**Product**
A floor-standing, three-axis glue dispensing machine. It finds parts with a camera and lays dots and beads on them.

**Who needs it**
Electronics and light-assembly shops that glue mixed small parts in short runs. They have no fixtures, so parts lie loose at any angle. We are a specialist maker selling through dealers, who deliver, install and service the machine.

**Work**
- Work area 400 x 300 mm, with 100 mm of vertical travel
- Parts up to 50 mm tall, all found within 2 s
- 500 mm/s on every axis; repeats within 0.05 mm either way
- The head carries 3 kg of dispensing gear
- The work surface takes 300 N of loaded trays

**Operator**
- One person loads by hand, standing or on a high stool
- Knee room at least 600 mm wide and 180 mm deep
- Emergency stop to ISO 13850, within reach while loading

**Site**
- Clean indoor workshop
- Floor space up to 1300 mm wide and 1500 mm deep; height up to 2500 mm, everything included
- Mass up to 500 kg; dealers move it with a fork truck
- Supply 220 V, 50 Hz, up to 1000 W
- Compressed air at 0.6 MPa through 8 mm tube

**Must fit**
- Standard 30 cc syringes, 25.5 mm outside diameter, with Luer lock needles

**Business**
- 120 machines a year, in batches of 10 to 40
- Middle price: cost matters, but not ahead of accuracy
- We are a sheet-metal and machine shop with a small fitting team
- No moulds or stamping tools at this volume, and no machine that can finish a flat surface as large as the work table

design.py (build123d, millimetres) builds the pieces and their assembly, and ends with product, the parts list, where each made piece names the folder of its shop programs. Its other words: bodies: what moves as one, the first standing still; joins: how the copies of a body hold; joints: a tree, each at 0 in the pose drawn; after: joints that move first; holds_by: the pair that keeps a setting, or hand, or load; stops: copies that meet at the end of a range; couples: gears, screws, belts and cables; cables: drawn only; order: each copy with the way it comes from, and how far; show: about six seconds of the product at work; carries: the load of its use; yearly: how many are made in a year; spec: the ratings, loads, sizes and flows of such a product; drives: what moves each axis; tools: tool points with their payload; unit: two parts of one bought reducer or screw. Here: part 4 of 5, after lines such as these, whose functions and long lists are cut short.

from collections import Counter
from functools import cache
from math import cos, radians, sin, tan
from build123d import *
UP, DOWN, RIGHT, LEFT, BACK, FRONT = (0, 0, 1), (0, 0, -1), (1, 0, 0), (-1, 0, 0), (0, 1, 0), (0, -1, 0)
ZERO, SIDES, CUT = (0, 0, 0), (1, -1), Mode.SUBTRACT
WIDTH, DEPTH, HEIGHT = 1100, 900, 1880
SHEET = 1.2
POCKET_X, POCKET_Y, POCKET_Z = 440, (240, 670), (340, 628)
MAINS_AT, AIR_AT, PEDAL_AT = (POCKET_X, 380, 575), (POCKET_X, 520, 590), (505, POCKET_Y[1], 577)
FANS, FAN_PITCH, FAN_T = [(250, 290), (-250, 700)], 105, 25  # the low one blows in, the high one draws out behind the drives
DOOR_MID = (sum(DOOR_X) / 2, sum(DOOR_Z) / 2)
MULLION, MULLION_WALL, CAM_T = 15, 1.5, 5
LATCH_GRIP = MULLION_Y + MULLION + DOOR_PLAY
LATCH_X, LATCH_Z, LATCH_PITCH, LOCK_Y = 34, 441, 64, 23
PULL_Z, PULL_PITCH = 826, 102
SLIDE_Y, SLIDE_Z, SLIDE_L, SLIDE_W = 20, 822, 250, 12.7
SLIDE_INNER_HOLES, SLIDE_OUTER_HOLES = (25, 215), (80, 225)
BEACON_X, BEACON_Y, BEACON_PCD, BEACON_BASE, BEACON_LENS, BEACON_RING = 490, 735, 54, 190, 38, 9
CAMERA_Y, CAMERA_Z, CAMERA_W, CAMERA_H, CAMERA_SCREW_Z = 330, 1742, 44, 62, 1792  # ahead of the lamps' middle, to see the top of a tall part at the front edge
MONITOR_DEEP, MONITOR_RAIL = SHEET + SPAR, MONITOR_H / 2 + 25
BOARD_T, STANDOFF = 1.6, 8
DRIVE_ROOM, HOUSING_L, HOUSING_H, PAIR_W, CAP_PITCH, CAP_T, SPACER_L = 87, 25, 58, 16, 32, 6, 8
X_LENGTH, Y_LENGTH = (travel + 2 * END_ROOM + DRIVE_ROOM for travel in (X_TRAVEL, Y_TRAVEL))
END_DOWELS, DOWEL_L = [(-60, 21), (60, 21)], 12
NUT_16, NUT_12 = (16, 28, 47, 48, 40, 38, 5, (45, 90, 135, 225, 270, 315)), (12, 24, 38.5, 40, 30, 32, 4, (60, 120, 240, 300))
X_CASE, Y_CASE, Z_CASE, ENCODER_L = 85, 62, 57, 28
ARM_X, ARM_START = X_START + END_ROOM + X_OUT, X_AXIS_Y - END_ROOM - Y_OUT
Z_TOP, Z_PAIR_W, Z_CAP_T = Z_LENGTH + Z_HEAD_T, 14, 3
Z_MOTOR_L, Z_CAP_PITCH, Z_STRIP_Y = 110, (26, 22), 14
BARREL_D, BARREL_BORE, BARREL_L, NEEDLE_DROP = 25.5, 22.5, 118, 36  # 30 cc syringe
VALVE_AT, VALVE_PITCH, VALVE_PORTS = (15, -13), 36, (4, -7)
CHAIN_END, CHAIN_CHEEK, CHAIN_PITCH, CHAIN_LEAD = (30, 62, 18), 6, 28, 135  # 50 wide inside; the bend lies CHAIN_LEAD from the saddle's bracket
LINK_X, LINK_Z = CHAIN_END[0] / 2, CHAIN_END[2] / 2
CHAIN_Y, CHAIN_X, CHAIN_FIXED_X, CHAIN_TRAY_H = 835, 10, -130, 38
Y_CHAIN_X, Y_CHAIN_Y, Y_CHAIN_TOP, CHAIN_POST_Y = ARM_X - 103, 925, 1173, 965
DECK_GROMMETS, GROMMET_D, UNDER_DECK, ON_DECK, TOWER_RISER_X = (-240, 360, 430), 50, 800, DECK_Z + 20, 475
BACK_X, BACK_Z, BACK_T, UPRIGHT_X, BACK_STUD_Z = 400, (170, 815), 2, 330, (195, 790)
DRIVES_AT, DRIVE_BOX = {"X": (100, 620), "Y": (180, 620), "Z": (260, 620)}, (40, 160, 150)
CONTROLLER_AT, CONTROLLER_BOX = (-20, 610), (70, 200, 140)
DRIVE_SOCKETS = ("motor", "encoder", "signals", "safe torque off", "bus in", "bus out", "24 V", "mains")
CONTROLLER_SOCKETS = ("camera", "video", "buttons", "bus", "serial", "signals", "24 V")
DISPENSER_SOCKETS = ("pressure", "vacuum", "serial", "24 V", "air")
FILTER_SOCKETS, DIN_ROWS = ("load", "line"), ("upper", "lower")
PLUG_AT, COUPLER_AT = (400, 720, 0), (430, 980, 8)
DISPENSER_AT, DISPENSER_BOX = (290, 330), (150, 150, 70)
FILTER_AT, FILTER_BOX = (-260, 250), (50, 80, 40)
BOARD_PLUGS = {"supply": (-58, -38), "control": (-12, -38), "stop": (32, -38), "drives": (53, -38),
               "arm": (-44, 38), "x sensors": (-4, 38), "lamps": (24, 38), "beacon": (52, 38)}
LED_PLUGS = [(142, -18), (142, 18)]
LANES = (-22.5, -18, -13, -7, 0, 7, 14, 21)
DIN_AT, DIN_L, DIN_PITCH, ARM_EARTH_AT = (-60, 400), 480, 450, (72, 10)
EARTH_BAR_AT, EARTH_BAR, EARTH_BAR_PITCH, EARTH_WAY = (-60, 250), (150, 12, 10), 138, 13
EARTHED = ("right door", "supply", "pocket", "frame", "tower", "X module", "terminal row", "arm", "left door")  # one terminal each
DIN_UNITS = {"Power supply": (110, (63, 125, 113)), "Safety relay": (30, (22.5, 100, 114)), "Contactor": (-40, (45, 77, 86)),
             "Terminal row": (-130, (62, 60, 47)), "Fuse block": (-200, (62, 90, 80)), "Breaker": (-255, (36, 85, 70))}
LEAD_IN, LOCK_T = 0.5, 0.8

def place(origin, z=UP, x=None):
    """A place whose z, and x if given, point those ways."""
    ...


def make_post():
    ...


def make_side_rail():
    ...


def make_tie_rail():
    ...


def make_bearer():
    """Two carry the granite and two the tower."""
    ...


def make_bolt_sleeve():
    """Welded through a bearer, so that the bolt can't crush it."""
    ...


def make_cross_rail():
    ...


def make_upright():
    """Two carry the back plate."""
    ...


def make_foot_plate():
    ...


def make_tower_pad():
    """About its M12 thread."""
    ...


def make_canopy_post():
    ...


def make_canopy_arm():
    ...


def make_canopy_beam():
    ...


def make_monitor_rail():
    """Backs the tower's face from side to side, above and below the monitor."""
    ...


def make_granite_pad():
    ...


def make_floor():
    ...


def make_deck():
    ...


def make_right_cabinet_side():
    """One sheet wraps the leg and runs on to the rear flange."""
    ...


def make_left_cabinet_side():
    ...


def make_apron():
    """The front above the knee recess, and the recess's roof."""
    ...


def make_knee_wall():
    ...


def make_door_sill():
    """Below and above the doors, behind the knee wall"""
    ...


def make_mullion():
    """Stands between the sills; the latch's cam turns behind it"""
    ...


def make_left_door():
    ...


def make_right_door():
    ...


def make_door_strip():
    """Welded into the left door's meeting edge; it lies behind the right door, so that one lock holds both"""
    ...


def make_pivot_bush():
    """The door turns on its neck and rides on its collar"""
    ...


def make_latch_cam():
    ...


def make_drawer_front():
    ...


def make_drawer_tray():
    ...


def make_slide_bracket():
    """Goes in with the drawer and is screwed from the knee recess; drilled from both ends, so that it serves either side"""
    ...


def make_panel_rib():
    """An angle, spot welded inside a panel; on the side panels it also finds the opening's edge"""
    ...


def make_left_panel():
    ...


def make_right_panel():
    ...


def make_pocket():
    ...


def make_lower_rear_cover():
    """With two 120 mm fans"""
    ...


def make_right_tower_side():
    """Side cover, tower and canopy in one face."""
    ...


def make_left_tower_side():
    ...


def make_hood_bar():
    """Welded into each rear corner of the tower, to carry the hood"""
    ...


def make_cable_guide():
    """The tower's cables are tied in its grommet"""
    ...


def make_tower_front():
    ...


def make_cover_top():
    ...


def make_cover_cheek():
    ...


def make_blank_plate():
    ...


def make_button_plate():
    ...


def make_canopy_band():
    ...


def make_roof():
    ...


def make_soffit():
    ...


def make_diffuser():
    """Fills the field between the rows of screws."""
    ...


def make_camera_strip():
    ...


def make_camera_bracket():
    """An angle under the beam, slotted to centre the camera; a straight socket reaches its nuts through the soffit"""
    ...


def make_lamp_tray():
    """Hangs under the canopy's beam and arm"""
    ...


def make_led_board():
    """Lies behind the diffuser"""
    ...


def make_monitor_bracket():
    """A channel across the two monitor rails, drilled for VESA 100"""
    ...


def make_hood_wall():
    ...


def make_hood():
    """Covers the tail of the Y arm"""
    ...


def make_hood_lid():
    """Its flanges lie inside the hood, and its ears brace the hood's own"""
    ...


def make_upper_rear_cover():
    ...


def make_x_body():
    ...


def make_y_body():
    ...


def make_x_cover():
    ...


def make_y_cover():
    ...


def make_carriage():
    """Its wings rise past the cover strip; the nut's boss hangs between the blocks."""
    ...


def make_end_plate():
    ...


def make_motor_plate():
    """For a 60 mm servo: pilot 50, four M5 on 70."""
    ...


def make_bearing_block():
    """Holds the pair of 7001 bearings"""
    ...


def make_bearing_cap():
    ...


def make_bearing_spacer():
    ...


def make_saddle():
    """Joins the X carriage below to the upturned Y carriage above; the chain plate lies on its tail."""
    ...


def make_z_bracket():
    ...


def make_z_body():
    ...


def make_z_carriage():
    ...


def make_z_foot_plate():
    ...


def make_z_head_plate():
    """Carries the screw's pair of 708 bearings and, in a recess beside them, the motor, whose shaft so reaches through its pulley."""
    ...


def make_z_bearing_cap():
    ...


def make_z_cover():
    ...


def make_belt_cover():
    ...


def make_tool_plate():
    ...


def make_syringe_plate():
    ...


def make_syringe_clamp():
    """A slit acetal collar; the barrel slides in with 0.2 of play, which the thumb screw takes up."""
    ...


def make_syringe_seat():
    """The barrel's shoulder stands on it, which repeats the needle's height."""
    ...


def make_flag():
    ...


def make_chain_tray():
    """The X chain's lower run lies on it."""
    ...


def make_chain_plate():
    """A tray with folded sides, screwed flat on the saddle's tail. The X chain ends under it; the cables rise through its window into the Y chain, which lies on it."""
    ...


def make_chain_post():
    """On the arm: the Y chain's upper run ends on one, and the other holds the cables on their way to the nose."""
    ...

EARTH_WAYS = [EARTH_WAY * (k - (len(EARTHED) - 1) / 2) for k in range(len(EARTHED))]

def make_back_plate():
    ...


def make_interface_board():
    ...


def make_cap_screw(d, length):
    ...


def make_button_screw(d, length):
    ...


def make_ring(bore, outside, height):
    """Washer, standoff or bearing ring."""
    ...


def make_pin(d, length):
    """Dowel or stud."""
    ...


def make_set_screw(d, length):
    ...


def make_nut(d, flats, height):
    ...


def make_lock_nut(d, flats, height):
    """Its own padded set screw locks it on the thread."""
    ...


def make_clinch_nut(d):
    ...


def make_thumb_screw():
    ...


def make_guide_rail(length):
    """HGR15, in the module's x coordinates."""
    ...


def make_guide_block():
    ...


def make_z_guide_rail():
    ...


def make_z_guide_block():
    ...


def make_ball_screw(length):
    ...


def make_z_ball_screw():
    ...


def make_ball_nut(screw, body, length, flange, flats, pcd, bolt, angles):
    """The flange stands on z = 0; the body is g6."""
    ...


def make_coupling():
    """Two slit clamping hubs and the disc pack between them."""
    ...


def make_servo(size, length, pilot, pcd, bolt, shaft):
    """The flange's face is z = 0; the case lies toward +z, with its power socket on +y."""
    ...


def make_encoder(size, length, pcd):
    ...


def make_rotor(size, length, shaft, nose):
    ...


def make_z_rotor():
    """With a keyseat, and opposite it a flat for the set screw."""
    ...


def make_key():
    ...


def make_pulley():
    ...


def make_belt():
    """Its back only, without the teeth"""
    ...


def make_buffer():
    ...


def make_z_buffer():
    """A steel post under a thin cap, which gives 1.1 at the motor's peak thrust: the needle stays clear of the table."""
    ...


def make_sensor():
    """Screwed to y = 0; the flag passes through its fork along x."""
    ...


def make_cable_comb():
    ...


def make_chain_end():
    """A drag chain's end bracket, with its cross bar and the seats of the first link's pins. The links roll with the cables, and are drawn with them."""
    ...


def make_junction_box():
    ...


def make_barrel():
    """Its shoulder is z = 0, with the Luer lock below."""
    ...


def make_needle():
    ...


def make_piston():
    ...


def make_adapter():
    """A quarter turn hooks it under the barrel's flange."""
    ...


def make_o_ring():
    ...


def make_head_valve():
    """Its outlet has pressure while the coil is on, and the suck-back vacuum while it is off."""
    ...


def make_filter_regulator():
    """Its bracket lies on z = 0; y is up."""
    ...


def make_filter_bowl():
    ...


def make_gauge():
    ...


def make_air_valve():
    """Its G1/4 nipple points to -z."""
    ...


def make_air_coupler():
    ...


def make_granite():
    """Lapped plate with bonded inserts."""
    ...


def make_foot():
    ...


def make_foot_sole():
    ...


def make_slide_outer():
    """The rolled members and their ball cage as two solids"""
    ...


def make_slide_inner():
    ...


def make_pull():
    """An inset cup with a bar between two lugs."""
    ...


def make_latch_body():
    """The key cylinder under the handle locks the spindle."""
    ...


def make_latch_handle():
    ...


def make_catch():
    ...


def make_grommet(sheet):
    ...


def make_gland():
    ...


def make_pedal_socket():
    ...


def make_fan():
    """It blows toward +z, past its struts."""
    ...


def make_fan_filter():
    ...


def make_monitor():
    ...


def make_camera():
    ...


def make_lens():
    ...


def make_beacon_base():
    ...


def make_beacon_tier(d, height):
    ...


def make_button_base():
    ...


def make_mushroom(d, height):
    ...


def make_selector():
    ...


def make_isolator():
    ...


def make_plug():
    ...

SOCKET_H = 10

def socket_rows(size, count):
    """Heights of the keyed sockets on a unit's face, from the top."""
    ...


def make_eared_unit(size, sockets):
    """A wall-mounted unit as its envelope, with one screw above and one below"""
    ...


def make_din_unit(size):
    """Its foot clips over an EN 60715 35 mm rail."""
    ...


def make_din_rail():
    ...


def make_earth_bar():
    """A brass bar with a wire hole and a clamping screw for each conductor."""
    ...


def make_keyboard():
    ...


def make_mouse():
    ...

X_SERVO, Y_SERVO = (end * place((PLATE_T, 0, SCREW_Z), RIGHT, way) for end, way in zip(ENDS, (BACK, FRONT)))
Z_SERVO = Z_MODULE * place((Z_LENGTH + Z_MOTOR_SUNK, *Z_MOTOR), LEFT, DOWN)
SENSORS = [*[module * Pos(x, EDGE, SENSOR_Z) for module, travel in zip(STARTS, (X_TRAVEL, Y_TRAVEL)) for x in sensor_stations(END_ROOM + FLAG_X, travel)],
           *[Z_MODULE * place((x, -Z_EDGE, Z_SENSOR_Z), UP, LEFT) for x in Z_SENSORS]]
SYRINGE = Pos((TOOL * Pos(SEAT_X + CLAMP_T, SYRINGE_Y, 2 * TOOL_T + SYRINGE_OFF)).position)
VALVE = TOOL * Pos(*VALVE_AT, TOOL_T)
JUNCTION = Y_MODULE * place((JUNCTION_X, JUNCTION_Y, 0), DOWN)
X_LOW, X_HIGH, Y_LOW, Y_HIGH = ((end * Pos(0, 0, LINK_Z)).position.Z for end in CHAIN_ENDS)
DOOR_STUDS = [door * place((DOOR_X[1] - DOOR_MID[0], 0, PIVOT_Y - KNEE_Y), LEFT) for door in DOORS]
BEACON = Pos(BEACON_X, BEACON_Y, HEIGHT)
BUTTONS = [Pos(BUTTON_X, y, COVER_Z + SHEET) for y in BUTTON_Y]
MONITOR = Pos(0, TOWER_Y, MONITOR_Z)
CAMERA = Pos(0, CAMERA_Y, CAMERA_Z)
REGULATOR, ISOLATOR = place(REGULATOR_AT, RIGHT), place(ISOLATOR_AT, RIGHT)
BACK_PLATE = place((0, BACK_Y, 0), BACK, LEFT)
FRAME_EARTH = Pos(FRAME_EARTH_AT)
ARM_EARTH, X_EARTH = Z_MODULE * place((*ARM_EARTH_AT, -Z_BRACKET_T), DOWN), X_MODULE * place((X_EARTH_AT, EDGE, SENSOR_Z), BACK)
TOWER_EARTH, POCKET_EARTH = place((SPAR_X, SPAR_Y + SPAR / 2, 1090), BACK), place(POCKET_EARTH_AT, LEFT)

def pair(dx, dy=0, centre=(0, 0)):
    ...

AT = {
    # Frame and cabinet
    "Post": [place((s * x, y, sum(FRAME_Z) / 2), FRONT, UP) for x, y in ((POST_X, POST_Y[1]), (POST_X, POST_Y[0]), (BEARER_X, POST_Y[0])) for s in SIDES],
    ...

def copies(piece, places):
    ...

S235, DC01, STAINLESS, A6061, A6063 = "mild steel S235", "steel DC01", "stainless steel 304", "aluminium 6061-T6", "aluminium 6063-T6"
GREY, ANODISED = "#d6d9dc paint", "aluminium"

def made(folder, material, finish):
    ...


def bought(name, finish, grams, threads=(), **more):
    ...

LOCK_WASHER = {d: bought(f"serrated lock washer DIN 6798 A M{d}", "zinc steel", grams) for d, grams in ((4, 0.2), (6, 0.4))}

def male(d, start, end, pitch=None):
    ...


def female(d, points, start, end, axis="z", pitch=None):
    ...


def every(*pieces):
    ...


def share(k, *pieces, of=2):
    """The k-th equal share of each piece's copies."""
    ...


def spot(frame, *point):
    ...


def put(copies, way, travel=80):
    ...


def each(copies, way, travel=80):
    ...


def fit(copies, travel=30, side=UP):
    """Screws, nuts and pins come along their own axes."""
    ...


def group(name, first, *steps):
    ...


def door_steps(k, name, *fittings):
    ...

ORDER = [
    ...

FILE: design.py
    *group("tower", "Tower front-1", put(every("Monitor rail"), BACK), put("Monitor bracket-1", BACK),
           put("@clinched Right tower side-1", RIGHT), put("@clinched Left tower side-1", LEFT),
           put(every("Tower pad", "Hood bar"), DOWN), put(every("Canopy post"), BACK), put(every("Cable guide"), LEFT), fit(every("Tower earth stud")),
           each(["@clinched Cover top-1", "@clinched Cover top-2"], FRONT, 560),
           put("Cover cheek-1", LEFT), put("Cover cheek-2", RIGHT), put(every("Canopy arm"), UP), put("Canopy beam-1", UP), fit(every("Weld stud")[4:]),
           each(["@clinched Lamp tray-1", "@clinched Lamp tray-2"], DOWN), put("Canopy band-1", FRONT), put("@clinched Soffit-1", DOWN), put("@clinched Roof-1", UP),
           fit(every("Guide grommet", "Tower earth lock washer")), fit(every("Tower earth nut"))),
    {"put": ["@tower"], "path": [[0, -115, 0], [0, 0, 600]]},
    *[{"put": share(k, piece, of=4), "path": [[0, 0, -130], [s * 150, 0, 0]]} for piece in ("Frame washer", "Frame bolt") for k, s in zip((2, 3), SIDES)],
    *group("camera", "Camera bracket-1", put("Camera-1", FRONT), fit(every("Camera screw")), put("Lens-1", DOWN)),

    *put("@camera", DOWN, 150), *fit(every("Camera bracket washer"), 150), *fit(every("Camera bracket nut"), 150),
    *put("Camera strip-1", DOWN, 100), *fit(every("Camera strip screw")),
    *put(every("LED board"), DOWN, 100), *fit(every("LED board screw")), *put(every("Diffuser"), DOWN), *fit(every("Diffuser screw")),
    *put("Monitor-1", FRONT), *fit(every("Monitor screw")),
    *put(every("Beacon base", "Beacon green", "Beacon amber", "Beacon red", "Beacon ring", "Beacon cap"), UP), *fit(every("Beacon screw")),
    *group("controls", "Button plate-1", *[put(every(f"{name} base", f"{name} head"), UP) for name in ("Start", "Reset", "Halt", "Emergency stop")], fit(every("Button nut"), 60)),
    *put("@controls", UP), *put("Blank plate-1", UP), *fit(every("Button plate screw"), 80),
    # Doors
    *door_steps(1, "Left door", put("Door strip-1", BACK)), *door_steps(0, "Right door", put(every("Latch body", "Latch handle"), FRONT), fit(every("Latch screw"))),
    *fit(every("Latch cam")), *fit(every("Cam screw")), *fit(every("Door catch")), *fit(every("Catch screw")),
    # Electrics
    *group("back plate", "Back plate-1", fit(every("Back plate nut")), fit(every("Board standoff"), side=DOWN),
           fit(every("Servo drive", "Controller", "Dispenser", "Mains filter", "Mounting rail", "Interface board", "Earth bar")),
           fit(every("Unit screw", "Interface board screw", "Earth bar screw")), fit(every(*DIN_UNITS))),
    *fit(every("Earth lock washer")), *fit(every("Earth nut")), *put("@back plate", BACK, 400), *fit(every("Stud lock washer")), *fit(every("Stud nut")),
    # Panels and covers
    *group("service panel", "Right panel-1", put(every("Panel rib")[:2], LEFT), put("Pocket-1", LEFT), fit(every("Pocket nut")),
           fit(every("Pocket earth stud"), side=DOWN), fit(every("Pocket earth lock washer")), fit(every("Pocket earth nut")),
           put(every("Filter regulator", "Filter bowl", "Gauge"), RIGHT, 130), fit(every("Air valve"), 15), put("Isolator-1", RIGHT, 180), fit(every("Pocket screw")),
           fit(every("Gland", "Pedal socket"), 15), fit(every("Gland nut", "Pedal socket nut"))),
    *group("left panel", "Left panel-1", put(every("Panel rib")[2:4], RIGHT)),
    *put("@service panel", RIGHT, 200), *put("@left panel", LEFT), *fit(every("Panel lock washer")), *fit(every("Panel screw")),
    *group("fan cover", "Lower rear cover-1", put("Panel rib-5", FRONT), put(every("Fan"), FRONT), fit(every("Fan filter")), fit(every("Fan screw"), 45), fit(every("Fan nut"))),
    *put("@fan cover", BACK), *fit(every("Lower rear lock washer")), *fit(every("Lower rear screw")),
    *put("Hood wall-1", BACK, 400), *put("Upper rear cover-1", BACK), *fit(every("Tower rear lock washer")), *fit(every("Tower rear screw", "Hood wall screw")),
    *group("hood", "Hood-1", put("Hood lid-1", DOWN), put("Hood lid-2", UP)), *put("@hood", BACK, 400), *fit(every("Hood lock washer")), *fit(every("Hood screw")),
    *put(every("Mains plug", "Air coupler"), BACK, 300),
]


# ---- Cables and air lines ----

def run(body, d, *corners):
    """Points and directions along a way through corners, each rounded to a little over three diameters."""
    points = [Vector(*c) for c in corners]
    ways = [(b - a).normalized() for a, b in zip(points, points[1:])]
    stations = [(points[0], ways[0])]
    for corner, before, after in zip(points[1:], ways, ways[1:]):
        reach = 3.3 * d * tan(radians(before.get_angle(after)) / 2)
        stations += [(corner - before * reach, before), (corner + after * reach, after)]
    return [[body, [round(v, 2) for v in point], [round(v, 4) for v in way]] for point, way in [*stations, (points[-1], ways[-1])]]


def cable(d, *through, finish="black rubber"):
    return {"d": d, "finish": finish, "through": sum(through, [])}


def lead(body, d, *corners, finish="black rubber"):
    return cable(d, run(body, d, *corners), finish=finish)


def socket(at, size, names, name, dx=0):
    return spot(BACK_PLATE, at[0] + dx, at[1] + socket_rows(size, len(names))[names.index(name)], size[2] + SOCKET_H)


def drive(axis, name, dx=0):
    return socket(DRIVES_AT[axis], DRIVE_BOX, DRIVE_SOCKETS, name, dx)


def controller(name, dx=0):
    return socket(CONTROLLER_AT, CONTROLLER_BOX, CONTROLLER_SOCKETS, name, dx)


def dispenser(name):
    return socket(DISPENSER_AT, DISPENSER_BOX, DISPENSER_SOCKETS, name)


def mains_filter(name):
    return socket(FILTER_AT, FILTER_BOX, FILTER_SOCKETS, name)


def terminal(unit, row, dx=0):
    return socket((DIN_UNITS[unit][0], DIN_AT[1]), DIN_UNITS[unit][1], DIN_ROWS, row, dx)


def fuse(k, dx=0):
    return terminal("Fuse block", "upper", 7 * k - 24.5 + dx)


def header(name, dx=0):
    return spot(AT["Interface board"][0], BOARD_PLUGS[name][0] + dx, BOARD_PLUGS[name][1], BOARD_T)


def ahead(point, y):
    return point[0], y, point[2]


def above(point, z):
    return point[0], point[1], z


def earthed(name):
    """Up out of its own terminal of the earth bar, and off the plate."""
    k = EARTHED.index(name)
    start = spot(AT["Earth bar"][0], EARTH_WAYS[k], 0, EARTH_BAR[2] / 2)
    turn = above(start, EARTH_BAR_AT[1] + 30 + 5 * k)
    return start, turn


def patch(d, a, b, y, finish="black rubber"):
    """A lead between two sockets on the back plate."""
    return lead("frame", d, a, ahead(a, y), ahead(b, y), b, finish=finish)


def riser(start, grommet, dx, dy, z):
    """From a socket's corners, across behind the units and up through a grommet in the deck, to the height z."""
    x, y = DECK_GROMMETS[grommet] + dx, CHAIN_Y + dy
    return *start, ahead(start[-1], y), (x, y, UNDER_DECK), (x, y, z)


def tower_riser(start, dx, dy, z):
    """Leans aside above the deck, out of the X chain's way."""
    return *riser(start, 2, dx, dy, ON_DECK), (TOWER_RISER_X + dx, CHAIN_Y + dy, 950), (TOWER_RISER_X + dx, CHAIN_Y + dy, z)


GREY_LEAD, RED_LEAD, BUS_LEAD, STOP_LEAD = "#b9bcc0 plastic", "#b02820 plastic", "#2f9a4a plastic", "#e2c020 plastic"
EARTH, AIR = "#9ab52a plastic", "#e6ebee plastic"


def x_loop(lane, out=0):
    """From bracket to bracket, out from the chain's pitch line."""
    y, bend, low, high = CHAIN_Y + lane, CHAIN_X + CHAIN_LEAD, X_LOW - out, X_HIGH + out
    return [["frame", [CHAIN_FIXED_X + LINK_X, y, low], RIGHT], ["carriage", [bend, y, low], RIGHT], ["carriage", [bend + (high - low) / 2, y, (high + low) / 2], UP],
            ["carriage", [bend, y, high], LEFT], ["carriage", [CHAIN_X + LINK_X, y, high], LEFT]]


def y_loop(lane, out=0):
    x, bend, low, high = Y_CHAIN_X + lane, Y_CHAIN_Y + CHAIN_LEAD, Y_LOW - out, Y_HIGH + out
    return [["carriage", [x, Y_CHAIN_Y + LINK_X, low], BACK], ["carriage", [x, bend, low], BACK], ["carriage", [x, bend + (high - low) / 2, (high + low) / 2], UP],
            ["carriage", [x, bend, high], FRONT], ["arm", [x, CHAIN_POST_Y + LINK_X, high], FRONT]]


def drag_chains():
    """Each chain is one length of like links. Its two rows of cheeks are drawn as bands of three strands; joints and cross bars are left off"""
    side = (CHAIN_END[1] - CHAIN_CHEEK) / 2
    return [cable(CHAIN_CHEEK, loop(s * side, k * CHAIN_CHEEK), finish="black plastic") for loop in (x_loop, y_loop) for s in SIDES for k in (-1, 0, 1)]


def chained(k, d, start, *tail):
    """From a socket through a lane of both chains; the tail's first corner is a y on the lane's own line."""
    lane = LANES[k]
    x, y = Y_CHAIN_X + lane, CHAIN_Y + lane
    return [*run("frame", d, *riser(start, 0, 5 * SIDES[k % 2], 0.7 * lane, X_LOW), (CHAIN_FIXED_X - 30, y, X_LOW), (CHAIN_FIXED_X, y, X_LOW))[:-1], *x_loop(lane),
            *run("carriage", d, (CHAIN_X, y, X_HIGH), (x, y, X_HIGH), (x, DEPTH - 2, Y_LOW), (x, Y_CHAIN_Y, Y_LOW))[1:-1], *y_loop(lane),
            *run("arm", d, (x, CHAIN_POST_Y, Y_HIGH), (x, tail[0], Y_HIGH), *tail[1:])[1:]]


def port(k):
    return spot(JUNCTION, 18 * (k // 2) - 27, 14 * (k % 2) - 7, 26)


def servo_socket(servo, size, along):
    return spot(servo, 0, size / 2 + 12, along)


def axis_cables():
    x_sockets, y_sockets = ([servo_socket(servo, 60, case + step) for step in (-12, ENCODER_L - 14)] for servo, case in ((X_SERVO, X_CASE), (Y_SERVO, Y_CASE)))
    z_power, z_encoder = servo_socket(Z_SERVO, 40, Z_CASE - 12), servo_socket(Z_SERVO, 40, Z_MOTOR_L - 14)
    box, coil, earth = spot(JUNCTION, 39, 0, 12), spot(VALVE, 12, 7.5, 9), spot(ARM_EARTH, 0, 0, 3)
    inlets = [spot(VALVE, x, 13.5, 9) for x in VALVE_PORTS]
    outlet, adapter, brake = spot(VALVE, -7, 0, 24), spot(SYRINGE, 0, 0, BARREL_L + 16), spot(Z_SERVO, 0, 10, Z_MOTOR_L)
    return [
        *[lead("frame", 6, *riser([drive("X", name)], 1, 10, 8 * k - 4, ON_DECK), (TOWER_RISER_X, 796 + 8 * k, ON_DECK), (TOWER_RISER_X + 8 * k, 796 + 8 * k, 1085),
               above(end, 1085), end) for k, (name, end) in enumerate(zip(DRIVE_SOCKETS, x_sockets))],
        cable(6, chained(7, 6, [drive("Y", "motor")], 880, (ARM_X - 8, 880, Y_HIGH), above(y_sockets[0], Y_HIGH), y_sockets[0])),
        cable(6, chained(6, 6, [drive("Y", "encoder")], 872, (ARM_X + 45, 872, Y_HIGH), (ARM_X + 45, y_sockets[1][1], Y_HIGH), above(y_sockets[1], Y_HIGH), y_sockets[1])),
        cable(6, chained(5, 6, [header("arm")], 830, ahead(box, 730), box), finish=GREY_LEAD),
        cable(6, chained(4, 6, [drive("Z", "encoder")], 520, (32, 520, Y_HIGH), (32, *z_encoder[1:]), z_encoder)),
        cable(6, chained(3, 6, [drive("Z", "motor")], 500, (-10, 500, Y_HIGH), (-10, 500, z_power[2]), (32, 500, z_power[2]), (32, *z_power[1:]), z_power)),
        *[cable(4, chained(2 - k, 4, [dispenser(name)], y, (x, y, Y_HIGH), (x, y, 1270)), run("head", 4, (x, 432, 1255), (x, 432, inlet[2]), (x, *inlet[1:]), inlet), finish=AIR)
          for k, (name, inlet, x, y) in enumerate(zip(DISPENSER_SOCKETS, inlets, (-122, -134), (492, 484)))],
        cable(3, chained(0, 3, earthed("arm"), 600, (Y_CHAIN_X + LANES[0], 550, earth[2]), ahead(earth, 505), earth), finish=EARTH),
        # 220 long, so that the adapter can be laid aside or lifted out with the syringe
        lead("head", 4, outlet, ahead(outlet, 335), (outlet[0], 335, 1275), above(adapter, 1275), adapter, finish=AIR),
        # Two cores each, to the valve and to the brake
        cable(4, run("arm", 4, port(1), above(port(1), 1192), (-128, 510, 1192), (-128, 510, 1275)),
              run("head", 4, (-128, 440, 1260), (-128, 440, coil[2]), (-120, *coil[1:]), coil), finish=GREY_LEAD),
        lead("arm", 4, port(0), above(port(0), 1192), (14, 510, 1215), (14, brake[1], 1238), above(brake, 1238), brake, finish=GREY_LEAD),
    ]


def sensor_leads():
    tails = [spot(sensor, 0, 16, -5) for sensor in SENSORS]
    return [
        *[lead("frame", 3, *riser([header("x sensors", 4 * k - 4)], 1, -4 - 4 * k, -6, ON_DECK),
               *[(DECK_GROMMETS[1] - 4 - 4 * k, 800 - 3 * k, z) for z in (ON_DECK, tail[2])], ahead(tail, 782 - 5 * k), tail, finish=GREY_LEAD)
          for k, tail in enumerate(tails[:3])],
        *[lead("arm", 3, tail, (54, *tail[1:]), (54, tail[1], 1188 + 4 * k), above(port(2 + 2 * k), 1188 + 4 * k), port(2 + 2 * k), finish=GREY_LEAD)
          for k, tail in enumerate(tails[3:6])],
        *[lead("arm", 3, tail, (6 + 4 * k, *tail[1:]), (6 + 4 * k, 490, 1200 + 4 * k), above(port(3 + 2 * k), 1200 + 4 * k), port(3 + 2 * k), finish=GREY_LEAD)
          for k, tail in enumerate(tails[6:])],
    ]


def tower_cables():
    camera, beacon = spot(CAMERA, 0, -7, CAMERA_H + 4), spot(BEACON, 0, 0, 130)
    video, power = (spot(MONITOR, x, MONITOR_DEEP, -60) for x in (100, 130))
    lamps = [[spot(board, *plug, BOARD_T) for plug in LED_PLUGS] for board in AT["LED board"]]
    buttons = [spot(button, 0, 0, -48) for button in BUTTONS]
    sources = (controller("buttons", 20), terminal("Safety relay", "upper", 5), controller("buttons", 8), terminal("Safety relay", "upper", -5))
    return [
        lead("frame", 6, *tower_riser([controller("camera")], -9, 9, 1828), (0, 660, 1828), (45, 440, 1828), (45, camera[1], 1830), above(camera, 1830), camera),
        lead("frame", 6, *tower_riser([controller("video")], -9, 0, video[2]), ahead(video, 720), video),
        lead("frame", 4, *tower_riser([fuse(1)], -9, -9, power[2]), ahead(power, 700), power),
        lead("frame", 5, *tower_riser([header("lamps")], 0, 9, 1802), above(lamps[1][0], 1802), lamps[1][0], finish="white plastic"),
        *[lead("frame", 4, a, above(a, 1812), above(b, 1812), b, finish="white plastic")
          for a, b in ((lamps[1][1], lamps[0][0]), (lamps[0][1], lamps[3][0]), (lamps[3][1], lamps[2][0]))],
        lead("frame", 5, *tower_riser([header("beacon")], 9, 9, 1750), above(beacon, 1820), beacon),
        *[lead("frame", 4, *riser([source], 2, 5 * k - 2, -9, ON_DECK), (486 + 5 * k, 815, 930),
               (486 + 5 * k, 560, 945), above(button, 945), button) for k, (source, button) in enumerate(zip(sources, buttons))],
    ]


def supply_lines():
    """Mains, air and earth come from the pocket round the back plate's right edge."""
    switch_in, switch_out = spot(ISOLATOR, 8, 8, -55), spot(ISOLATOR, 8, -10, -55)
    air_in, air_out = spot(AT["Air valve"][0], 0, 0, 95), spot(REGULATOR, 32, 0, 26)
    breaker, glue, gap = terminal("Breaker", "upper"), dispenser("air"), (BACK_X + POCKET_X) / 2
    pocket, frame, tower = (spot(stud, 0, 0, 12) for stud in (POCKET_EARTH, FRAME_EARTH, TOWER_EARTH))
    module, row = spot(X_EARTH, 0, 0, 3), terminal("Terminal row", "lower", 24)
    cord = run("frame", 8, above(PLUG_AT, 12), (400, 620, 12), (560, 600, 30), (572, 594, 104), (580, 404, 385), (572, 346, 530), (535, *MAINS_AT[1:]),
               (310, *MAINS_AT[1:]), (310, *switch_in[1:]), switch_in)

    def to_side(name, x, y):
        start, turn = earthed(name)
        return start, turn, ahead(turn, y), (x, y, turn[2])

    return [
        cable(8, cord),
        cable(3, cord[:-1], run("frame", 3, (365, 325, 520), (gap, 420, 400), *reversed(to_side("supply", gap, 670))), finish=EARTH),
        lead("frame", 4, *to_side("pocket", gap - 8, 676), (gap - 8, 420, 380), (390, *pocket[1:]), pocket, finish=EARTH),
        lead("frame", 4, *to_side("frame", frame[0], frame[1]), frame, finish=EARTH),
        lead("frame", 4, *tower_riser(earthed("tower"), 9, 0, tower[2]), ahead(tower, 800), tower, finish=EARTH),
        lead("frame", 3, *riser(earthed("X module"), 1, 3, -10, ON_DECK), *[(DECK_GROMMETS[1] + 3, 800, z) for z in (ON_DECK, module[2] + 8)],
             ahead(module, 770), module, finish=EARTH),
        lead("frame", 4, *to_side("terminal row", row[0], 740), ahead(row, 740), row, finish=EARTH),
        *[cable(3, run("frame", 3, *to_side(body, s * (gap + 8), 730), (s * (gap + 8), 540, 300), (s * 230, 380, DOOR_MID[1] - 60)),
                run(body, 3, spot(door, 0, 0, 24), spot(door, 0, 0, 12)), finish=EARTH) for s, body, door in zip(SIDES, ("right door", "left door"), DOOR_STUDS)],
        lead("frame", 8, spot(Pos(COUPLER_AT), *ZERO), (430, 930, 8), (560, 915, 90), (566, 868, 135), (580, 614, 332), (580, 424, 487), (540, 400, 540),
             ahead(air_in, 440), air_in),
        lead("frame", 8, air_out, ahead(air_out, 664), (530, 662, 520), (590, 610, 500), (596, 715, 339), (588, 730, 225), (575, 670, 235), (568, 553, 469),
             (560, *AIR_AT[1:]), (370, *AIR_AT[1:]), (370, AIR_AT[1], 400), (450, AIR_AT[1], 240), (450, 790, 200), (glue[0], 790, 200), ahead(glue, 790), glue),
        lead("frame", 7, switch_out, (340, *switch_out[1:]), (340, 400, 470), (gap, 500, 470), (gap, 740, 470), ahead(breaker, 740), breaker),
    ]


def plate_leads():
    pedal, buttons = spot(place(PEDAL_AT, BACK), 0, 0, 12), controller("buttons", -10)

    def looped(d, start, name, y, finish):
        """To the first drive, and from each to the next."""
        return [patch(d, a, drive(axis, name, -8), y, finish) for a, axis in zip((start, drive("X", name, 8), drive("Y", name, 8)), "XYZ")]

    return [
        patch(7, terminal("Breaker", "lower"), mains_filter("line"), 760),
        patch(7, mains_filter("load"), terminal("Terminal row", "lower", -12), 750),
        patch(6, terminal("Terminal row", "upper", 12), terminal("Power supply", "lower"), 770),
        patch(7, terminal("Terminal row", "lower"), terminal("Contactor", "lower", -10), 726),
        *[patch(7, terminal("Contactor", "upper", 12 * k - 12), drive(axis, "mains"), 790 + 8 * k) for k, axis in enumerate("XYZ")],
        patch(7, terminal("Power supply", "upper"), terminal("Fuse block", "lower"), 780, RED_LEAD),
        patch(5, fuse(2), header("supply"), 720, RED_LEAD),
        patch(5, fuse(3), controller("24 V"), 775, RED_LEAD),
        *looped(4, fuse(4), "24 V", 784, RED_LEAD),
        patch(4, fuse(5), terminal("Safety relay", "lower", -6), 756, RED_LEAD),
        patch(4, fuse(6), dispenser("24 V"), 862, RED_LEAD),
        *[lead("frame", 2, start, ahead(start, 868), (x + off, 868, z + 90), (x + off, DEPTH - 12, z + 90), (x + off, DEPTH - 12, z + 60), finish=finish)
          for way, (x, z) in zip((0, 7), FANS) for off, finish in ((1.5, RED_LEAD), (-1.5, "black plastic")) for start in [fuse(way, -off)]],
        patch(4, terminal("Safety relay", "lower", -2), terminal("Contactor", "lower", 10), 746, STOP_LEAD),  # coil and mirror contact
        patch(4, terminal("Safety relay", "lower", 2), header("stop"), 765, STOP_LEAD),
        *looped(4, terminal("Safety relay", "lower", 6), "safe torque off", 812, STOP_LEAD),
        *[patch(4, header("drives", 5 * k - 5), drive(axis, "signals"), 790 + 6 * k, GREY_LEAD) for k, axis in enumerate("XYZ")],
        patch(7, controller("signals"), header("control"), 780, GREY_LEAD),
        patch(4, controller("serial"), dispenser("serial"), 856, GREY_LEAD),
        *[patch(5, a, drive(axis, "bus in"), 782, BUS_LEAD) for a, axis in ((controller("bus"), "X"), (drive("X", "bus out"), "Y"), (drive("Y", "bus out"), "Z"))],
        lead("frame", 4, pedal, ahead(pedal, 710), (440, 710, pedal[2]), (400, 812, buttons[2]), ahead(buttons, 812), buttons),
    ]


# Each line but the fans' and the earth wires is a tube or a sheath with all its cores; plugs, ring lugs, ties and ducts are left off
CABLES = [*axis_cables(), *sensor_leads(), *tower_cables(), *supply_lines(), *plate_leads(), *drag_chains()]

if __name__ == "__main__":
    assembly = Compound(children=[
        *copies(make_post(), AT["Post"]),  # Post
        *copies(make_side_rail(), AT["Side rail"]),  # Side rail
        *copies(make_bearer(), AT["Bearer"]),  # Bearer
        *copies(make_bolt_sleeve(), AT["Bolt sleeve"]),  # Bolt sleeve
        *copies(make_cross_rail(), AT["Cross rail"]),  # Cross rail
        *copies(make_pin(6, 12), AT["Weld stud"]),  # Weld stud
        *copies(make_tie_rail(), AT["Tie rail"]),  # Tie rail
        *copies(make_upright(), AT["Upright"]),  # Upright
        *copies(make_foot_plate(), AT["Foot plate"]),  # Foot plate
        *copies(make_floor(), AT["Floor"]),  # Floor
        *copies(make_deck(), AT["Deck"]),  # Deck
        *copies(make_right_cabinet_side(), AT["Right cabinet side"]),  # Right cabinet side
        *copies(make_left_cabinet_side(), AT["Left cabinet side"]),  # Left cabinet side
        *copies(make_apron(), AT["Apron"]),  # Apron
        *copies(make_knee_wall(), AT["Knee wall"]),  # Knee wall
        *copies(make_door_sill(), AT["Door sill"]),  # Door sill
        *copies(make_mullion(), AT["Mullion"]),  # Mullion
        *copies(make_slide_bracket(), AT["Slide bracket"]),  # Slide bracket
        *copies(make_clinch_nut(4), AT["Slide bracket nut"]),  # Slide bracket nut
        *copies(make_button_screw(4, 6), AT["Slide bracket screw"]),  # Slide bracket screw
        *copies(make_chain_tray(), AT["Chain tray"]),  # Chain tray
        *copies(make_foot(), AT["Foot"]),  # Foot
        *copies(make_foot_sole(), AT["Foot sole"]),  # Foot sole
        *copies(make_nut(16, 24, 14.8), AT["Foot nut"]),  # Foot nut
        *copies(make_clinch_nut(6), AT["Panel nut"]),  # Panel nut
        *copies(make_ring(6.4, 11, LOCK_T), AT["Panel lock washer"]),  # Panel lock washer
        *copies(make_button_screw(6, 8), AT["Panel screw"]),  # Panel screw
        *copies(make_right_panel(), AT["Right panel"]),  # Right panel
        *copies(make_left_panel(), AT["Left panel"]),  # Left panel
        *copies(make_panel_rib(), AT["Panel rib"]),  # Panel rib
        *copies(make_pocket(), AT["Pocket"]),  # Pocket
        *copies(make_lower_rear_cover(), AT["Lower rear cover"]),  # Lower rear cover
        *copies(make_clinch_nut(6), AT["Lower rear nut"]),  # Lower rear nut
        *copies(make_ring(6.4, 11, LOCK_T), AT["Lower rear lock washer"]),  # Lower rear lock washer
        *copies(make_button_screw(6, 8), AT["Lower rear screw"]),  # Lower rear screw
        *copies(make_fan(), AT["Fan"]),  # Fan
        *copies(make_fan_filter(), AT["Fan filter"]),  # Fan filter
        *copies(make_nut(4, 7, 5), AT["Fan nut"]),  # Fan nut
        *copies(make_button_screw(4, 40), AT["Fan screw"]),  # Fan screw
        *copies(make_grommet(SHEET), AT["Deck grommet"]),  # Deck grommet
        *copies(make_right_door(), AT["Right door"]),  # Right door
        *copies(make_left_door(), AT["Left door"]),  # Left door
        *copies(make_door_strip(), AT["Door strip"]),  # Door strip
        *copies(make_pin(4, 12), AT["Door stud"]),  # Door stud
        *copies(make_ring(4.3, 8, LOCK_T), AT["Door stud lock washer"]),  # Door stud lock washer
        *copies(make_nut(4, 7, 3.2), AT["Door stud nut"]),  # Door stud nut
        *copies(make_pivot_bush(), AT["Pivot bush"]),  # Pivot bush
        *copies(make_clinch_nut(5), AT["Pivot nut"]),  # Pivot nut
        *copies(make_button_screw(5, 10), AT["Pivot screw"]),  # Pivot screw
        *copies(make_catch(), AT["Door catch"]),  # Door catch
        *copies(make_clinch_nut(4), AT["Catch nut"]),  # Catch nut
        *copies(make_button_screw(4, 6), AT["Catch screw"]),  # Catch screw
        *copies(make_latch_body(), AT["Latch body"]),  # Latch body
        *copies(make_latch_handle(), AT["Latch handle"]),  # Latch handle
        *copies(make_button_screw(4, 6), AT["Latch screw"]),  # Latch screw
        *copies(make_latch_cam(), AT["Latch cam"]),  # Latch cam
        *copies(make_button_screw(6, 10), AT["Cam screw"]),  # Cam screw
        *copies(make_drawer_front(), AT["Drawer front"]),  # Drawer front
        *copies(make_drawer_tray(), AT["Drawer tray"]),  # Drawer tray
        *copies(make_pull(), AT["Drawer pull"]),  # Drawer pull
        *copies(make_button_screw(4, 6), AT["Pull screw"]),  # Pull screw
        *copies(make_slide_outer(), AT["Slide outer"]),  # Slide outer
        *copies(make_slide_inner(), AT["Slide inner"]),  # Slide inner
        *copies(make_button_screw(4, 6), AT["Slide outer screw"]),  # Slide outer screw
        *copies(make_button_screw(4, 6), AT["Slide inner screw"]),  # Slide inner screw
        *copies(make_keyboard(), AT["Keyboard"]),  # Keyboard
        *copies(make_mouse(), AT["Mouse"]),  # Mouse
        *copies(make_granite_pad(), AT["Granite pad"]),  # Granite pad
        *copies(make_granite(), AT["Granite table"]),  # Granite table
        *copies(make_ring(13, 24, 2.5), AT["Frame washer"]),  # Frame washer
        *copies(make_cap_screw(12, 70), AT["Frame bolt"]),  # Frame bolt
        *copies(make_right_tower_side(), AT["Right tower side"]),  # Right tower side
        *copies(make_left_tower_side(), AT["Left tower side"]),  # Left tower side
        *copies(make_tower_front(), AT["Tower front"]),  # Tower front
        *copies(make_tower_pad(), AT["Tower pad"]),  # Tower pad
        *copies(make_canopy_post(), AT["Canopy post"]),  # Canopy post
        *copies(make_canopy_arm(), AT["Canopy arm"]),  # Canopy arm
        *copies(make_canopy_beam(), AT["Canopy beam"]),  # Canopy beam
        *copies(make_monitor_rail(), AT["Monitor rail"]),  # Monitor rail
        *copies(make_hood_bar(), AT["Hood bar"]),  # Hood bar
        *copies(make_cable_guide(), AT["Cable guide"]),  # Cable guide
        *copies(make_grommet(SHEET), AT["Guide grommet"]),  # Guide grommet
        *copies(make_pin(6, 12), AT["Tower earth stud"]),  # Tower earth stud
        *copies(make_ring(6.4, 11, LOCK_T), AT["Tower earth lock washer"]),  # Tower earth lock washer
        *copies(make_nut(6, 10, 5.2), AT["Tower earth nut"]),  # Tower earth nut
        *copies(make_cover_top(), AT["Cover top"]),  # Cover top
        *copies(make_cover_cheek(), AT["Cover cheek"]),  # Cover cheek
        *copies(make_canopy_band(), AT["Canopy band"]),  # Canopy band
        *copies(make_roof(), AT["Roof"]),  # Roof
        *copies(make_soffit(), AT["Soffit"]),  # Soffit
        *copies(make_clinch_nut(4), AT["Soffit nut"]),  # Soffit nut
        *copies(make_lamp_tray(), AT["Lamp tray"]),  # Lamp tray
        *copies(make_ring(3, 4.2, STANDOFF), AT["Lamp standoff"]),  # Lamp standoff
        *copies(make_led_board(), AT["LED board"]),  # LED board
        *copies(make_button_screw(3, 6), AT["LED board screw"]),  # LED board screw
        *copies(make_diffuser(), AT["Diffuser"]),  # Diffuser
        *copies(make_button_screw(4, 6), AT["Diffuser screw"]),  # Diffuser screw
        *copies(make_camera_strip(), AT["Camera strip"]),  # Camera strip
        *copies(make_button_screw(4, 6), AT["Camera strip screw"]),  # Camera strip screw
        *copies(make_camera_bracket(), AT["Camera bracket"]),  # Camera bracket
        *copies(make_ring(6.4, 12, 1.6), AT["Camera bracket washer"]),  # Camera bracket washer
        *copies(make_nut(6, 10, 5.2), AT["Camera bracket nut"]),  # Camera bracket nut
        *copies(make_camera(), AT["Camera"]),  # Camera
        *copies(make_cap_screw(3, 8), AT["Camera screw"]),  # Camera screw
        *copies(make_lens(), AT["Lens"]),  # Lens
        *copies(make_monitor_bracket(), AT["Monitor bracket"]),  # Monitor bracket
        *copies(make_monitor(), AT["Monitor"]),  # Monitor
        *copies(make_button_screw(4, 8), AT["Monitor screw"]),  # Monitor screw
        *copies(make_beacon_base(), AT["Beacon base"]),  # Beacon base
        *copies(make_beacon_tier(49, BEACON_LENS), AT["Beacon green"]),  # Beacon green
        *copies(make_beacon_tier(49, BEACON_LENS), AT["Beacon amber"]),  # Beacon amber
        *copies(make_beacon_tier(49, BEACON_LENS), AT["Beacon red"]),  # Beacon red
        *copies(make_beacon_tier(50, BEACON_RING), AT["Beacon ring"]),  # Beacon ring
        *copies(make_beacon_tier(50, 8), AT["Beacon cap"]),  # Beacon cap
        *copies(make_clinch_nut(4), AT["Beacon nut"]),  # Beacon nut
        *copies(make_button_screw(4, 8), AT["Beacon screw"]),  # Beacon screw
        *copies(make_button_plate(), AT["Button plate"]),  # Button plate
        *copies(make_blank_plate(), AT["Blank plate"]),  # Blank plate
        *copies(make_clinch_nut(4), AT["Button plate nut"]),  # Button plate nut
        *copies(make_button_screw(4, 6), AT["Button plate screw"]),  # Button plate screw
        *copies(make_button_base(), AT["Start base"]),  # Start base
        *copies(make_mushroom(35, 27), AT["Start head"]),  # Start head
        *copies(make_button_base(), AT["Reset base"]),  # Reset base
        *copies(make_selector(), AT["Reset head"]),  # Reset head
        *copies(make_button_base(), AT["Halt base"]),  # Halt base
        *copies(make_mushroom(32, 27), AT["Halt head"]),  # Halt head
        *copies(make_button_base(), AT["Emergency stop base"]),  # Emergency stop base
        *copies(make_mushroom(40, 38), AT["Emergency stop head"]),  # Emergency stop head
        *copies(make_nut(22, 27, 5), AT["Button nut"]),  # Button nut
        *copies(make_hood_wall(), AT["Hood wall"]),  # Hood wall
        *copies(make_hood(), AT["Hood"]),  # Hood
        *copies(make_hood_lid(), AT["Hood lid"]),  # Hood lid
        *copies(make_upper_rear_cover(), AT["Upper rear cover"]),  # Upper rear cover
        *copies(make_clinch_nut(6), AT["Tower rear nut"]),  # Tower rear nut
        *copies(make_ring(6.4, 11, LOCK_T), AT["Tower rear lock washer"]),  # Tower rear lock washer
        *copies(make_button_screw(6, 8), AT["Tower rear screw"]),  # Tower rear screw
        *copies(make_button_screw(6, 10), AT["Hood wall screw"]),  # Hood wall screw
        *copies(make_ring(6.4, 11, LOCK_T), AT["Hood lock washer"]),  # Hood lock washer
        *copies(make_button_screw(6, 12), AT["Hood screw"]),  # Hood screw
        *copies(make_x_body(), AT["X body"]),  # X body
        *copies(make_y_body(), AT["Y body"]),  # Y body
        *copies(make_cap_screw(6, 16), AT["X fixing screw"]),  # X fixing screw
        *copies(make_x_cover(), AT["X cover"]),  # X cover
        *copies(make_y_cover(), AT["Y cover"]),  # Y cover
        *copies(make_button_screw(3, 8), AT["Cover screw"]),  # Cover screw
        *copies(make_guide_rail(X_LENGTH), AT["X rail"]),  # X rail
        *copies(make_guide_rail(Y_LENGTH), AT["Y rail"]),  # Y rail
        *copies(make_guide_block(), AT["X block"]),  # X block
        *copies(make_guide_block(), AT["Y block"]),  # Y block
        *copies(make_cap_screw(4, 16), AT["X rail screw"]),  # X rail screw
        *copies(make_cap_screw(4, 16), AT["Y rail screw"]),  # Y rail screw
        *copies(make_carriage(), AT["Carriage"]),  # Carriage
        *copies(make_cap_screw(4, 16), AT["Block screw"]),  # Block screw
        *copies(make_ball_screw(X_LENGTH), AT["X ball screw"]),  # X ball screw
        *copies(make_ball_screw(Y_LENGTH), AT["Y ball screw"]),  # Y ball screw
        *copies(make_ball_nut(*NUT_16), AT["X ball nut"]),  # X ball nut
        *copies(make_ball_nut(*NUT_16), AT["Y ball nut"]),  # Y ball nut
        *copies(make_cap_screw(5, 20), AT["Ball nut screw"]),  # Ball nut screw
        *copies(make_bearing_block(), AT["Bearing block"]),  # Bearing block
        *copies(make_pin(4, DOWEL_L), AT["Bearing block dowel"]),  # Bearing block dowel
        *copies(make_cap_screw(5, 50), AT["Bearing block screw"]),  # Bearing block screw
        *copies(make_ring(17.2, 28, PAIR_W), AT["Fixed bearing outer"]),  # Fixed bearing outer
        *copies(make_ring(12, 17.1, PAIR_W), AT["Fixed bearing inner"]),  # Fixed bearing inner
        *copies(make_bearing_cap(), AT["Bearing cap"]),  # Bearing cap
        *copies(make_cap_screw(4, 16), AT["Bearing cap screw"]),  # Bearing cap screw
        *copies(make_bearing_spacer(), AT["Bearing spacer"]),  # Bearing spacer
        *copies(make_lock_nut(12, 19, 8), AT["Lock nut"]),  # Lock nut
        *copies(make_coupling(), AT["Coupling"]),  # Coupling
        *copies(make_cap_screw(3, 12), AT["Coupling screw"]),  # Coupling screw
        *copies(make_motor_plate(), AT["Motor plate"]),  # Motor plate
        *copies(make_pin(4, DOWEL_L), AT["Motor plate dowel"]),  # Motor plate dowel
        *copies(make_cap_screw(4, 16), AT["Motor plate screw"]),  # Motor plate screw
        *copies(make_end_plate(), AT["End plate"]),  # End plate
        *copies(make_pin(4, DOWEL_L), AT["End plate dowel"]),  # End plate dowel
        *copies(make_cap_screw(4, 16), AT["End plate screw"]),  # End plate screw
        *copies(make_ring(15.2, 26, 8), AT["End bearing outer"]),  # End bearing outer
        *copies(make_ring(10, 15.1, 8), AT["End bearing inner"]),  # End bearing inner
        *copies(make_servo(60, X_CASE, 50, 70, 5, 14), AT["X motor"]),  # X motor
        *copies(make_encoder(60, ENCODER_L, 70), AT["X encoder"]),  # X encoder
        *copies(make_rotor(60, X_CASE, 14, 30), AT["X rotor"]),  # X rotor
        *copies(make_servo(60, Y_CASE, 50, 70, 5, 14), AT["Y motor"]),  # Y motor
        *copies(make_encoder(60, ENCODER_L, 70), AT["Y encoder"]),  # Y encoder
        *copies(make_rotor(60, Y_CASE, 14, 30), AT["Y rotor"]),  # Y rotor
        *copies(make_cap_screw(5, 20), AT["Motor screw"]),  # Motor screw
        *copies(make_saddle(), AT["Saddle"]),  # Saddle
        *copies(make_pin(5, 16), AT["Saddle dowel"]),  # Saddle dowel
        *copies(make_cap_screw(5, 30), AT["Saddle upper screw"]),  # Saddle upper screw
        *copies(make_cap_screw(5, 25), AT["Saddle lower screw"]),  # Saddle lower screw
        *copies(make_buffer(), AT["End buffer"]),  # End buffer
        *copies(make_buffer(), AT["Drive buffer"]),  # Drive buffer
        *copies(make_sensor(), AT["Sensor"]),  # Sensor
        *copies(make_button_screw(3, 8), AT["Sensor screw"]),  # Sensor screw
        *copies(make_flag(), AT["Flag"]),  # Flag
        *copies(make_button_screw(3, 6), AT["Flag screw"]),  # Flag screw
        *copies(make_z_bracket(), AT["Z bracket"]),  # Z bracket
        *copies(make_pin(5, 16), AT["Nose dowel"]),  # Nose dowel
        *copies(make_cap_screw(5, 16), AT["Nose screw"]),  # Nose screw
        *copies(make_z_body(), AT["Z body"]),  # Z body
        *copies(make_pin(4, 12), AT["Z body dowel"]),  # Z body dowel
        *copies(make_cap_screw(4, 20), AT["Z body screw"]),  # Z body screw
        *copies(make_z_guide_rail(), AT["Z rail"]),  # Z rail
        *copies(make_z_guide_block(), AT["Z block"]),  # Z block
        *copies(make_cap_screw(3, 10), AT["Z rail screw"]),  # Z rail screw
        *copies(make_z_carriage(), AT["Z carriage"]),  # Z carriage
        *copies(make_cap_screw(3, 6), AT["Z block screw"]),  # Z block screw
        *copies(make_z_ball_screw(), AT["Z ball screw"]),  # Z ball screw
        *copies(make_ball_nut(*NUT_12), AT["Z ball nut"]),  # Z ball nut
        *copies(make_cap_screw(4, 16), AT["Z ball nut screw"]),  # Z ball nut screw
        *copies(make_z_foot_plate(), AT["Z foot plate"]),  # Z foot plate
        *copies(make_pin(4, DOWEL_L), AT["Z foot plate dowel"]),  # Z foot plate dowel
        *copies(make_cap_screw(4, 12), AT["Z foot plate screw"]),  # Z foot plate screw
        *copies(make_ring(10.3, 19, 6), AT["Z end bearing outer"]),  # Z end bearing outer
        *copies(make_ring(6, 10.2, 6), AT["Z end bearing inner"]),  # Z end bearing inner
        *copies(make_z_head_plate(), AT["Z head plate"]),  # Z head plate
        *copies(make_pin(4, DOWEL_L), AT["Z head plate dowel"]),  # Z head plate dowel
        *copies(make_cap_screw(4, 20), AT["Z head plate screw"]),  # Z head plate screw
        *copies(make_z_buffer(), AT["Z buffer"]),  # Z buffer

        *copies(make_ring(12.6, 22, Z_PAIR_W), AT["Z fixed bearing outer"]),  # Z fixed bearing outer
        *copies(make_ring(8, 12.5, Z_PAIR_W), AT["Z fixed bearing inner"]),  # Z fixed bearing inner
        *copies(make_z_bearing_cap(), AT["Z bearing cap"]),  # Z bearing cap
        *copies(make_button_screw(3, 8), AT["Z bearing cap screw"]),  # Z bearing cap screw
        *copies(make_servo(40, Z_CASE, 30, 46, 4, 8), AT["Z motor"]),  # Z motor
        *copies(make_encoder(40, Z_MOTOR_L - Z_CASE, 46), AT["Z brake and encoder"]),  # Z brake and encoder
        *copies(make_z_rotor(), AT["Z rotor"]),  # Z rotor
        *copies(make_cap_screw(4, 20), AT["Z motor screw"]),  # Z motor screw
        *copies(make_ring(4.3, 9, 0.8), AT["Z motor washer"]),  # Z motor washer
        *copies(make_nut(4, 7, 3.2), AT["Z motor nut"]),  # Z motor nut
        *copies(make_pulley(), AT["Pulley"]),  # Pulley
        *copies(make_key(), AT["Pulley key"]),  # Pulley key
        *copies(make_set_screw(3, 4), AT["Pulley set screw"]),  # Pulley set screw
        *copies(make_lock_nut(8, 14, 6.5), AT["Z lock nut"]),  # Z lock nut
        *copies(make_belt(), AT["Belt"]),  # Belt
        *copies(make_belt_cover(), AT["Belt cover"]),  # Belt cover
        *copies(make_button_screw(3, 30), AT["Belt cover screw"]),  # Belt cover screw
        *copies(make_z_cover(), AT["Z cover"]),  # Z cover
        *copies(make_button_screw(3, 6), AT["Z cover screw"]),  # Z cover screw
        *copies(make_tool_plate(), AT["Tool plate"]),  # Tool plate
        *copies(make_pin(4, 12), AT["Tool dowel"]),  # Tool dowel
        *copies(make_button_screw(4, 16), AT["Tool plate screw"]),  # Tool plate screw
        *copies(make_syringe_plate(), AT["Syringe plate"]),  # Syringe plate
        *copies(make_cap_screw(4, 10), AT["Syringe plate screw"]),  # Syringe plate screw
        *copies(make_syringe_clamp(), AT["Syringe clamp"]),  # Syringe clamp
        *copies(make_syringe_seat(), AT["Syringe seat"]),  # Syringe seat
        *copies(make_button_screw(4, 16), AT["Holder screw"]),  # Holder screw
        *copies(make_thumb_screw(), AT["Thumb screw"]),  # Thumb screw
        *copies(make_barrel(), AT["Syringe barrel"]),  # Syringe barrel
        *copies(make_piston(), AT["Syringe piston"]),  # Syringe piston
        *copies(make_needle(), AT["Needle"]),  # Needle
        *copies(make_adapter(), AT["Syringe adapter"]),  # Syringe adapter
        *copies(make_o_ring(), AT["Adapter O-ring"]),  # Adapter O-ring
        *copies(make_head_valve(), AT["Head valve"]),  # Head valve
        *copies(make_cap_screw(3, 25), AT["Head valve screw"]),  # Head valve screw
        *copies(make_chain_plate(), AT["Chain plate"]),  # Chain plate
        *copies(make_button_screw(5, 16), AT["Chain plate screw"]),  # Chain plate screw
        *copies(make_chain_post(), AT["Chain post"]),  # Chain post
        *copies(make_button_screw(4, 8), AT["Chain post screw"]),  # Chain post screw
        *copies(make_chain_end(), AT["X chain end"]),  # X chain end
        *copies(make_chain_end(), AT["Y chain end"]),  # Y chain end
        *copies(make_clinch_nut(4), AT["Chain end nut"]),  # Chain end nut
        *copies(make_button_screw(4, 8), AT["Chain end screw"]),  # Chain end screw
        *copies(make_cable_comb(), AT["Cable comb"]),  # Cable comb
        *copies(make_clinch_nut(4), AT["Comb nut"]),  # Comb nut
        *copies(make_button_screw(4, 8), AT["Comb screw"]),  # Comb screw
        *copies(make_junction_box(), AT["Junction box"]),  # Junction box
        *copies(make_button_screw(4, 10), AT["Junction box screw"]),  # Junction box screw
        *copies(make_back_plate(), AT["Back plate"]),  # Back plate
        *copies(make_ring(6.4, 11, LOCK_T), AT["Stud lock washer"]),  # Stud lock washer
        *copies(make_nut(6, 10, 5.2), AT["Stud nut"]),  # Stud nut
        *copies(make_clinch_nut(4), AT["Back plate nut"]),  # Back plate nut
        *copies(make_eared_unit(DRIVE_BOX, DRIVE_SOCKETS), AT["Servo drive"]),  # Servo drive
        *copies(make_eared_unit(CONTROLLER_BOX, CONTROLLER_SOCKETS), AT["Controller"]),  # Controller
        *copies(make_eared_unit(DISPENSER_BOX, DISPENSER_SOCKETS), AT["Dispenser"]),  # Dispenser
        *copies(make_eared_unit(FILTER_BOX, FILTER_SOCKETS), AT["Mains filter"]),  # Mains filter
        *copies(make_button_screw(4, 6), AT["Unit screw"]),  # Unit screw
        *copies(make_din_rail(), AT["Mounting rail"]),  # Mounting rail
        *copies(make_din_unit(DIN_UNITS["Power supply"][1]), AT["Power supply"]),  # Power supply
        *copies(make_din_unit(DIN_UNITS["Safety relay"][1]), AT["Safety relay"]),  # Safety relay
        *copies(make_din_unit(DIN_UNITS["Contactor"][1]), AT["Contactor"]),  # Contactor
        *copies(make_din_unit(DIN_UNITS["Terminal row"][1]), AT["Terminal row"]),  # Terminal row
        *copies(make_din_unit(DIN_UNITS["Fuse block"][1]), AT["Fuse block"]),  # Fuse block
        *copies(make_din_unit(DIN_UNITS["Breaker"][1]), AT["Breaker"]),  # Breaker
        *copies(make_ring(3, 4.2, STANDOFF), AT["Board standoff"]),  # Board standoff
        *copies(make_interface_board(), AT["Interface board"]),  # Interface board
        *copies(make_button_screw(3, 6), AT["Interface board screw"]),  # Interface board screw
        *copies(make_earth_bar(), AT["Earth bar"]),  # Earth bar
        *copies(make_button_screw(4, 16), AT["Earth bar screw"]),  # Earth bar screw
        *copies(make_pin(6, 12), AT["Earth stud"]),  # Earth stud
        *copies(make_ring(6.4, 11, LOCK_T), AT["Earth lock washer"]),  # Earth lock washer
        *copies(make_nut(6, 10, 5.2), AT["Earth nut"]),  # Earth nut
        *copies(make_ring(4.3, 8, LOCK_T), AT["Arm earth lock washer"]),  # Arm earth lock washer
        *copies(make_button_screw(4, 10), AT["Arm earth screw"]),  # Arm earth screw
        *copies(make_ring(4.3, 8, LOCK_T), AT["X earth lock washer"]),  # X earth lock washer
        *copies(make_button_screw(4, 8), AT["X earth screw"]),  # X earth screw
        *copies(make_pin(4, 12), AT["Pocket earth stud"]),  # Pocket earth stud
        *copies(make_ring(4.3, 8, LOCK_T), AT["Pocket earth lock washer"]),  # Pocket earth lock washer
        *copies(make_nut(4, 7, 3.2), AT["Pocket earth nut"]),  # Pocket earth nut
        *copies(make_isolator(), AT["Isolator"]),  # Isolator
        *copies(make_clinch_nut(4), AT["Pocket nut"]),  # Pocket nut
        *copies(make_button_screw(4, 8), AT["Pocket screw"]),  # Pocket screw
        *copies(make_filter_regulator(), AT["Filter regulator"]),  # Filter regulator
        *copies(make_filter_bowl(), AT["Filter bowl"]),  # Filter bowl
        *copies(make_gauge(), AT["Gauge"]),  # Gauge
        *copies(make_air_valve(), AT["Air valve"]),  # Air valve
        *copies(make_gland(), AT["Gland"]),  # Gland
        *copies(make_nut(16, 20, 5), AT["Gland nut"]),  # Gland nut
        *copies(make_pedal_socket(), AT["Pedal socket"]),  # Pedal socket
        *copies(make_nut(12, 18, 6), AT["Pedal socket nut"]),  # Pedal socket nut
        *copies(make_plug(), AT["Mains plug"]),  # Mains plug
        *copies(make_air_coupler(), AT["Air coupler"]),  # Air coupler
    ])

product = {
    "name": "Cabinet vision dispensing machine",
    "yearly": 120,
    "pieces": {
        "Post": made("post", S235, GREY),
        "Side rail": made("side_rail", S235, GREY),
        "Bearer": made("bearer", S235, GREY),
        "Bolt sleeve": made("bolt_sleeve", S235, GREY),
        "Cross rail": made("cross_rail", S235, GREY),
        "Weld stud": bought("weld stud ISO 13918 PT M6 x 12", "copper", 3, male(6, 0, 12), material=S235),
        "Tie rail": made("tie_rail", S235, GREY),
        "Upright": made("upright", S235, GREY),
        "Foot plate": made("foot_plate", S235, GREY),
        "Floor": made("floor", DC01, GREY),
        "Deck": made("deck", DC01, GREY),
        "Right cabinet side": made("right_cabinet_side", DC01, GREY),
        "Left cabinet side": made("left_cabinet_side", DC01, GREY),
        "Apron": made("apron", DC01, GREY),
        "Knee wall": made("knee_wall", DC01, GREY),
        "Door sill": made("door_sill", DC01, GREY),
        "Mullion": made("mullion", S235, GREY),
        "Slide bracket": made("slide_bracket", DC01, GREY),
        "Slide bracket nut": {"bought": "CLINCH M4"},
        "Slide bracket screw": {"bought": "ISO7380 M4x6"},
        "Chain tray": made("chain_tray", DC01, GREY),
        "Foot": bought("levelling foot M16 x 100", "chrome", 480, male(16, 42, 142)),
        "Foot sole": bought("levelling foot M16 x 100", "#c8642d rubber", 30),
        "Foot nut": {"bought": "ISO4032 M16"},
        "Panel nut": {"bought": "CLINCH M6"},
        "Panel lock washer": LOCK_WASHER[6],
        "Panel screw": {"bought": "ISO7380 M6x8", "finish": "stainless steel"},
        "Right panel": made("right_panel", DC01, GREY),
        "Left panel": made("left_panel", DC01, GREY),
        "Panel rib": made("panel_rib", DC01, GREY),
        "Pocket": made("pocket", DC01, GREY),
        "Lower rear cover": made("lower_rear_cover", DC01, GREY),
        "Lower rear nut": {"bought": "CLINCH M6"},
        "Lower rear lock washer": LOCK_WASHER[6],
        "Lower rear screw": {"bought": "ISO7380 M6x8"},
        "Fan": bought("axial fan 120 x 25, 24 V 4 W", "black plastic", 150),
        "Fan filter": bought("filter grille for a 120 mm fan", "black plastic", 45),
        "Fan nut": {"bought": "ISO10511 M4"},
        "Fan screw": {"bought": "ISO7380 M4x40"},
        "Deck grommet": bought("grommet 50 x 1.2", "black rubber", 5, material="rubber"),
        "Right door": made("right_door", DC01, GREY),
        "Left door": made("left_door", DC01, GREY),
        "Door strip": made("door_strip", DC01, GREY),
        "Door stud": {"bought": "STUD M4x12"},
        "Door stud lock washer": LOCK_WASHER[4],
        "Door stud nut": {"bought": "ISO4032 M4"},
        "Pivot bush": made("pivot_bush", "brass C360", "brass"),
        "Pivot nut": {"bought": "CLINCH M5"},
        "Pivot screw": {"bought": "ISO7380 M5x10"},
        "Door catch": bought("magnetic catch 20 N", "white plastic", 30),
        "Catch nut": {"bought": "CLINCH M4"},
        "Catch screw": {"bought": "ISO7380 M4x6"},
        "Latch body": bought("key-locking quarter-turn panel latch, long housing", "chrome", 90, female(4, pair(0, LATCH_PITCH), 0, -6)),
        "Latch handle": bought("key-locking quarter-turn panel latch, long housing", "chrome", 45, female(6, [(0, 0)], LATCH_GRIP + CAM_T - 0.5, LATCH_GRIP + CAM_T - 12)),
        "Latch screw": {"bought": "ISO7380 M4x6"},
        "Latch cam": made("latch_cam", S235, "zinc steel"),
        "Cam screw": {"bought": "ISO7380 M6x10"},
        "Drawer front": made("drawer_front", DC01, GREY),
        "Drawer tray": made("drawer_tray", DC01, GREY),
        "Drawer pull": bought("inset pull 114 x 46", "chrome", 110, female(4, pair(PULL_PITCH), 0, 7)),
        "Pull screw": {"bought": "ISO7380 M4x6"},
        "Slide outer": bought("ball drawer slide 35 x 250, tapped M4, with hold-in detent", "zinc steel", 140, female(4, [(y, 0) for y in SLIDE_OUTER_HOLES], SLIDE_W, SLIDE_W - 5, "x")),
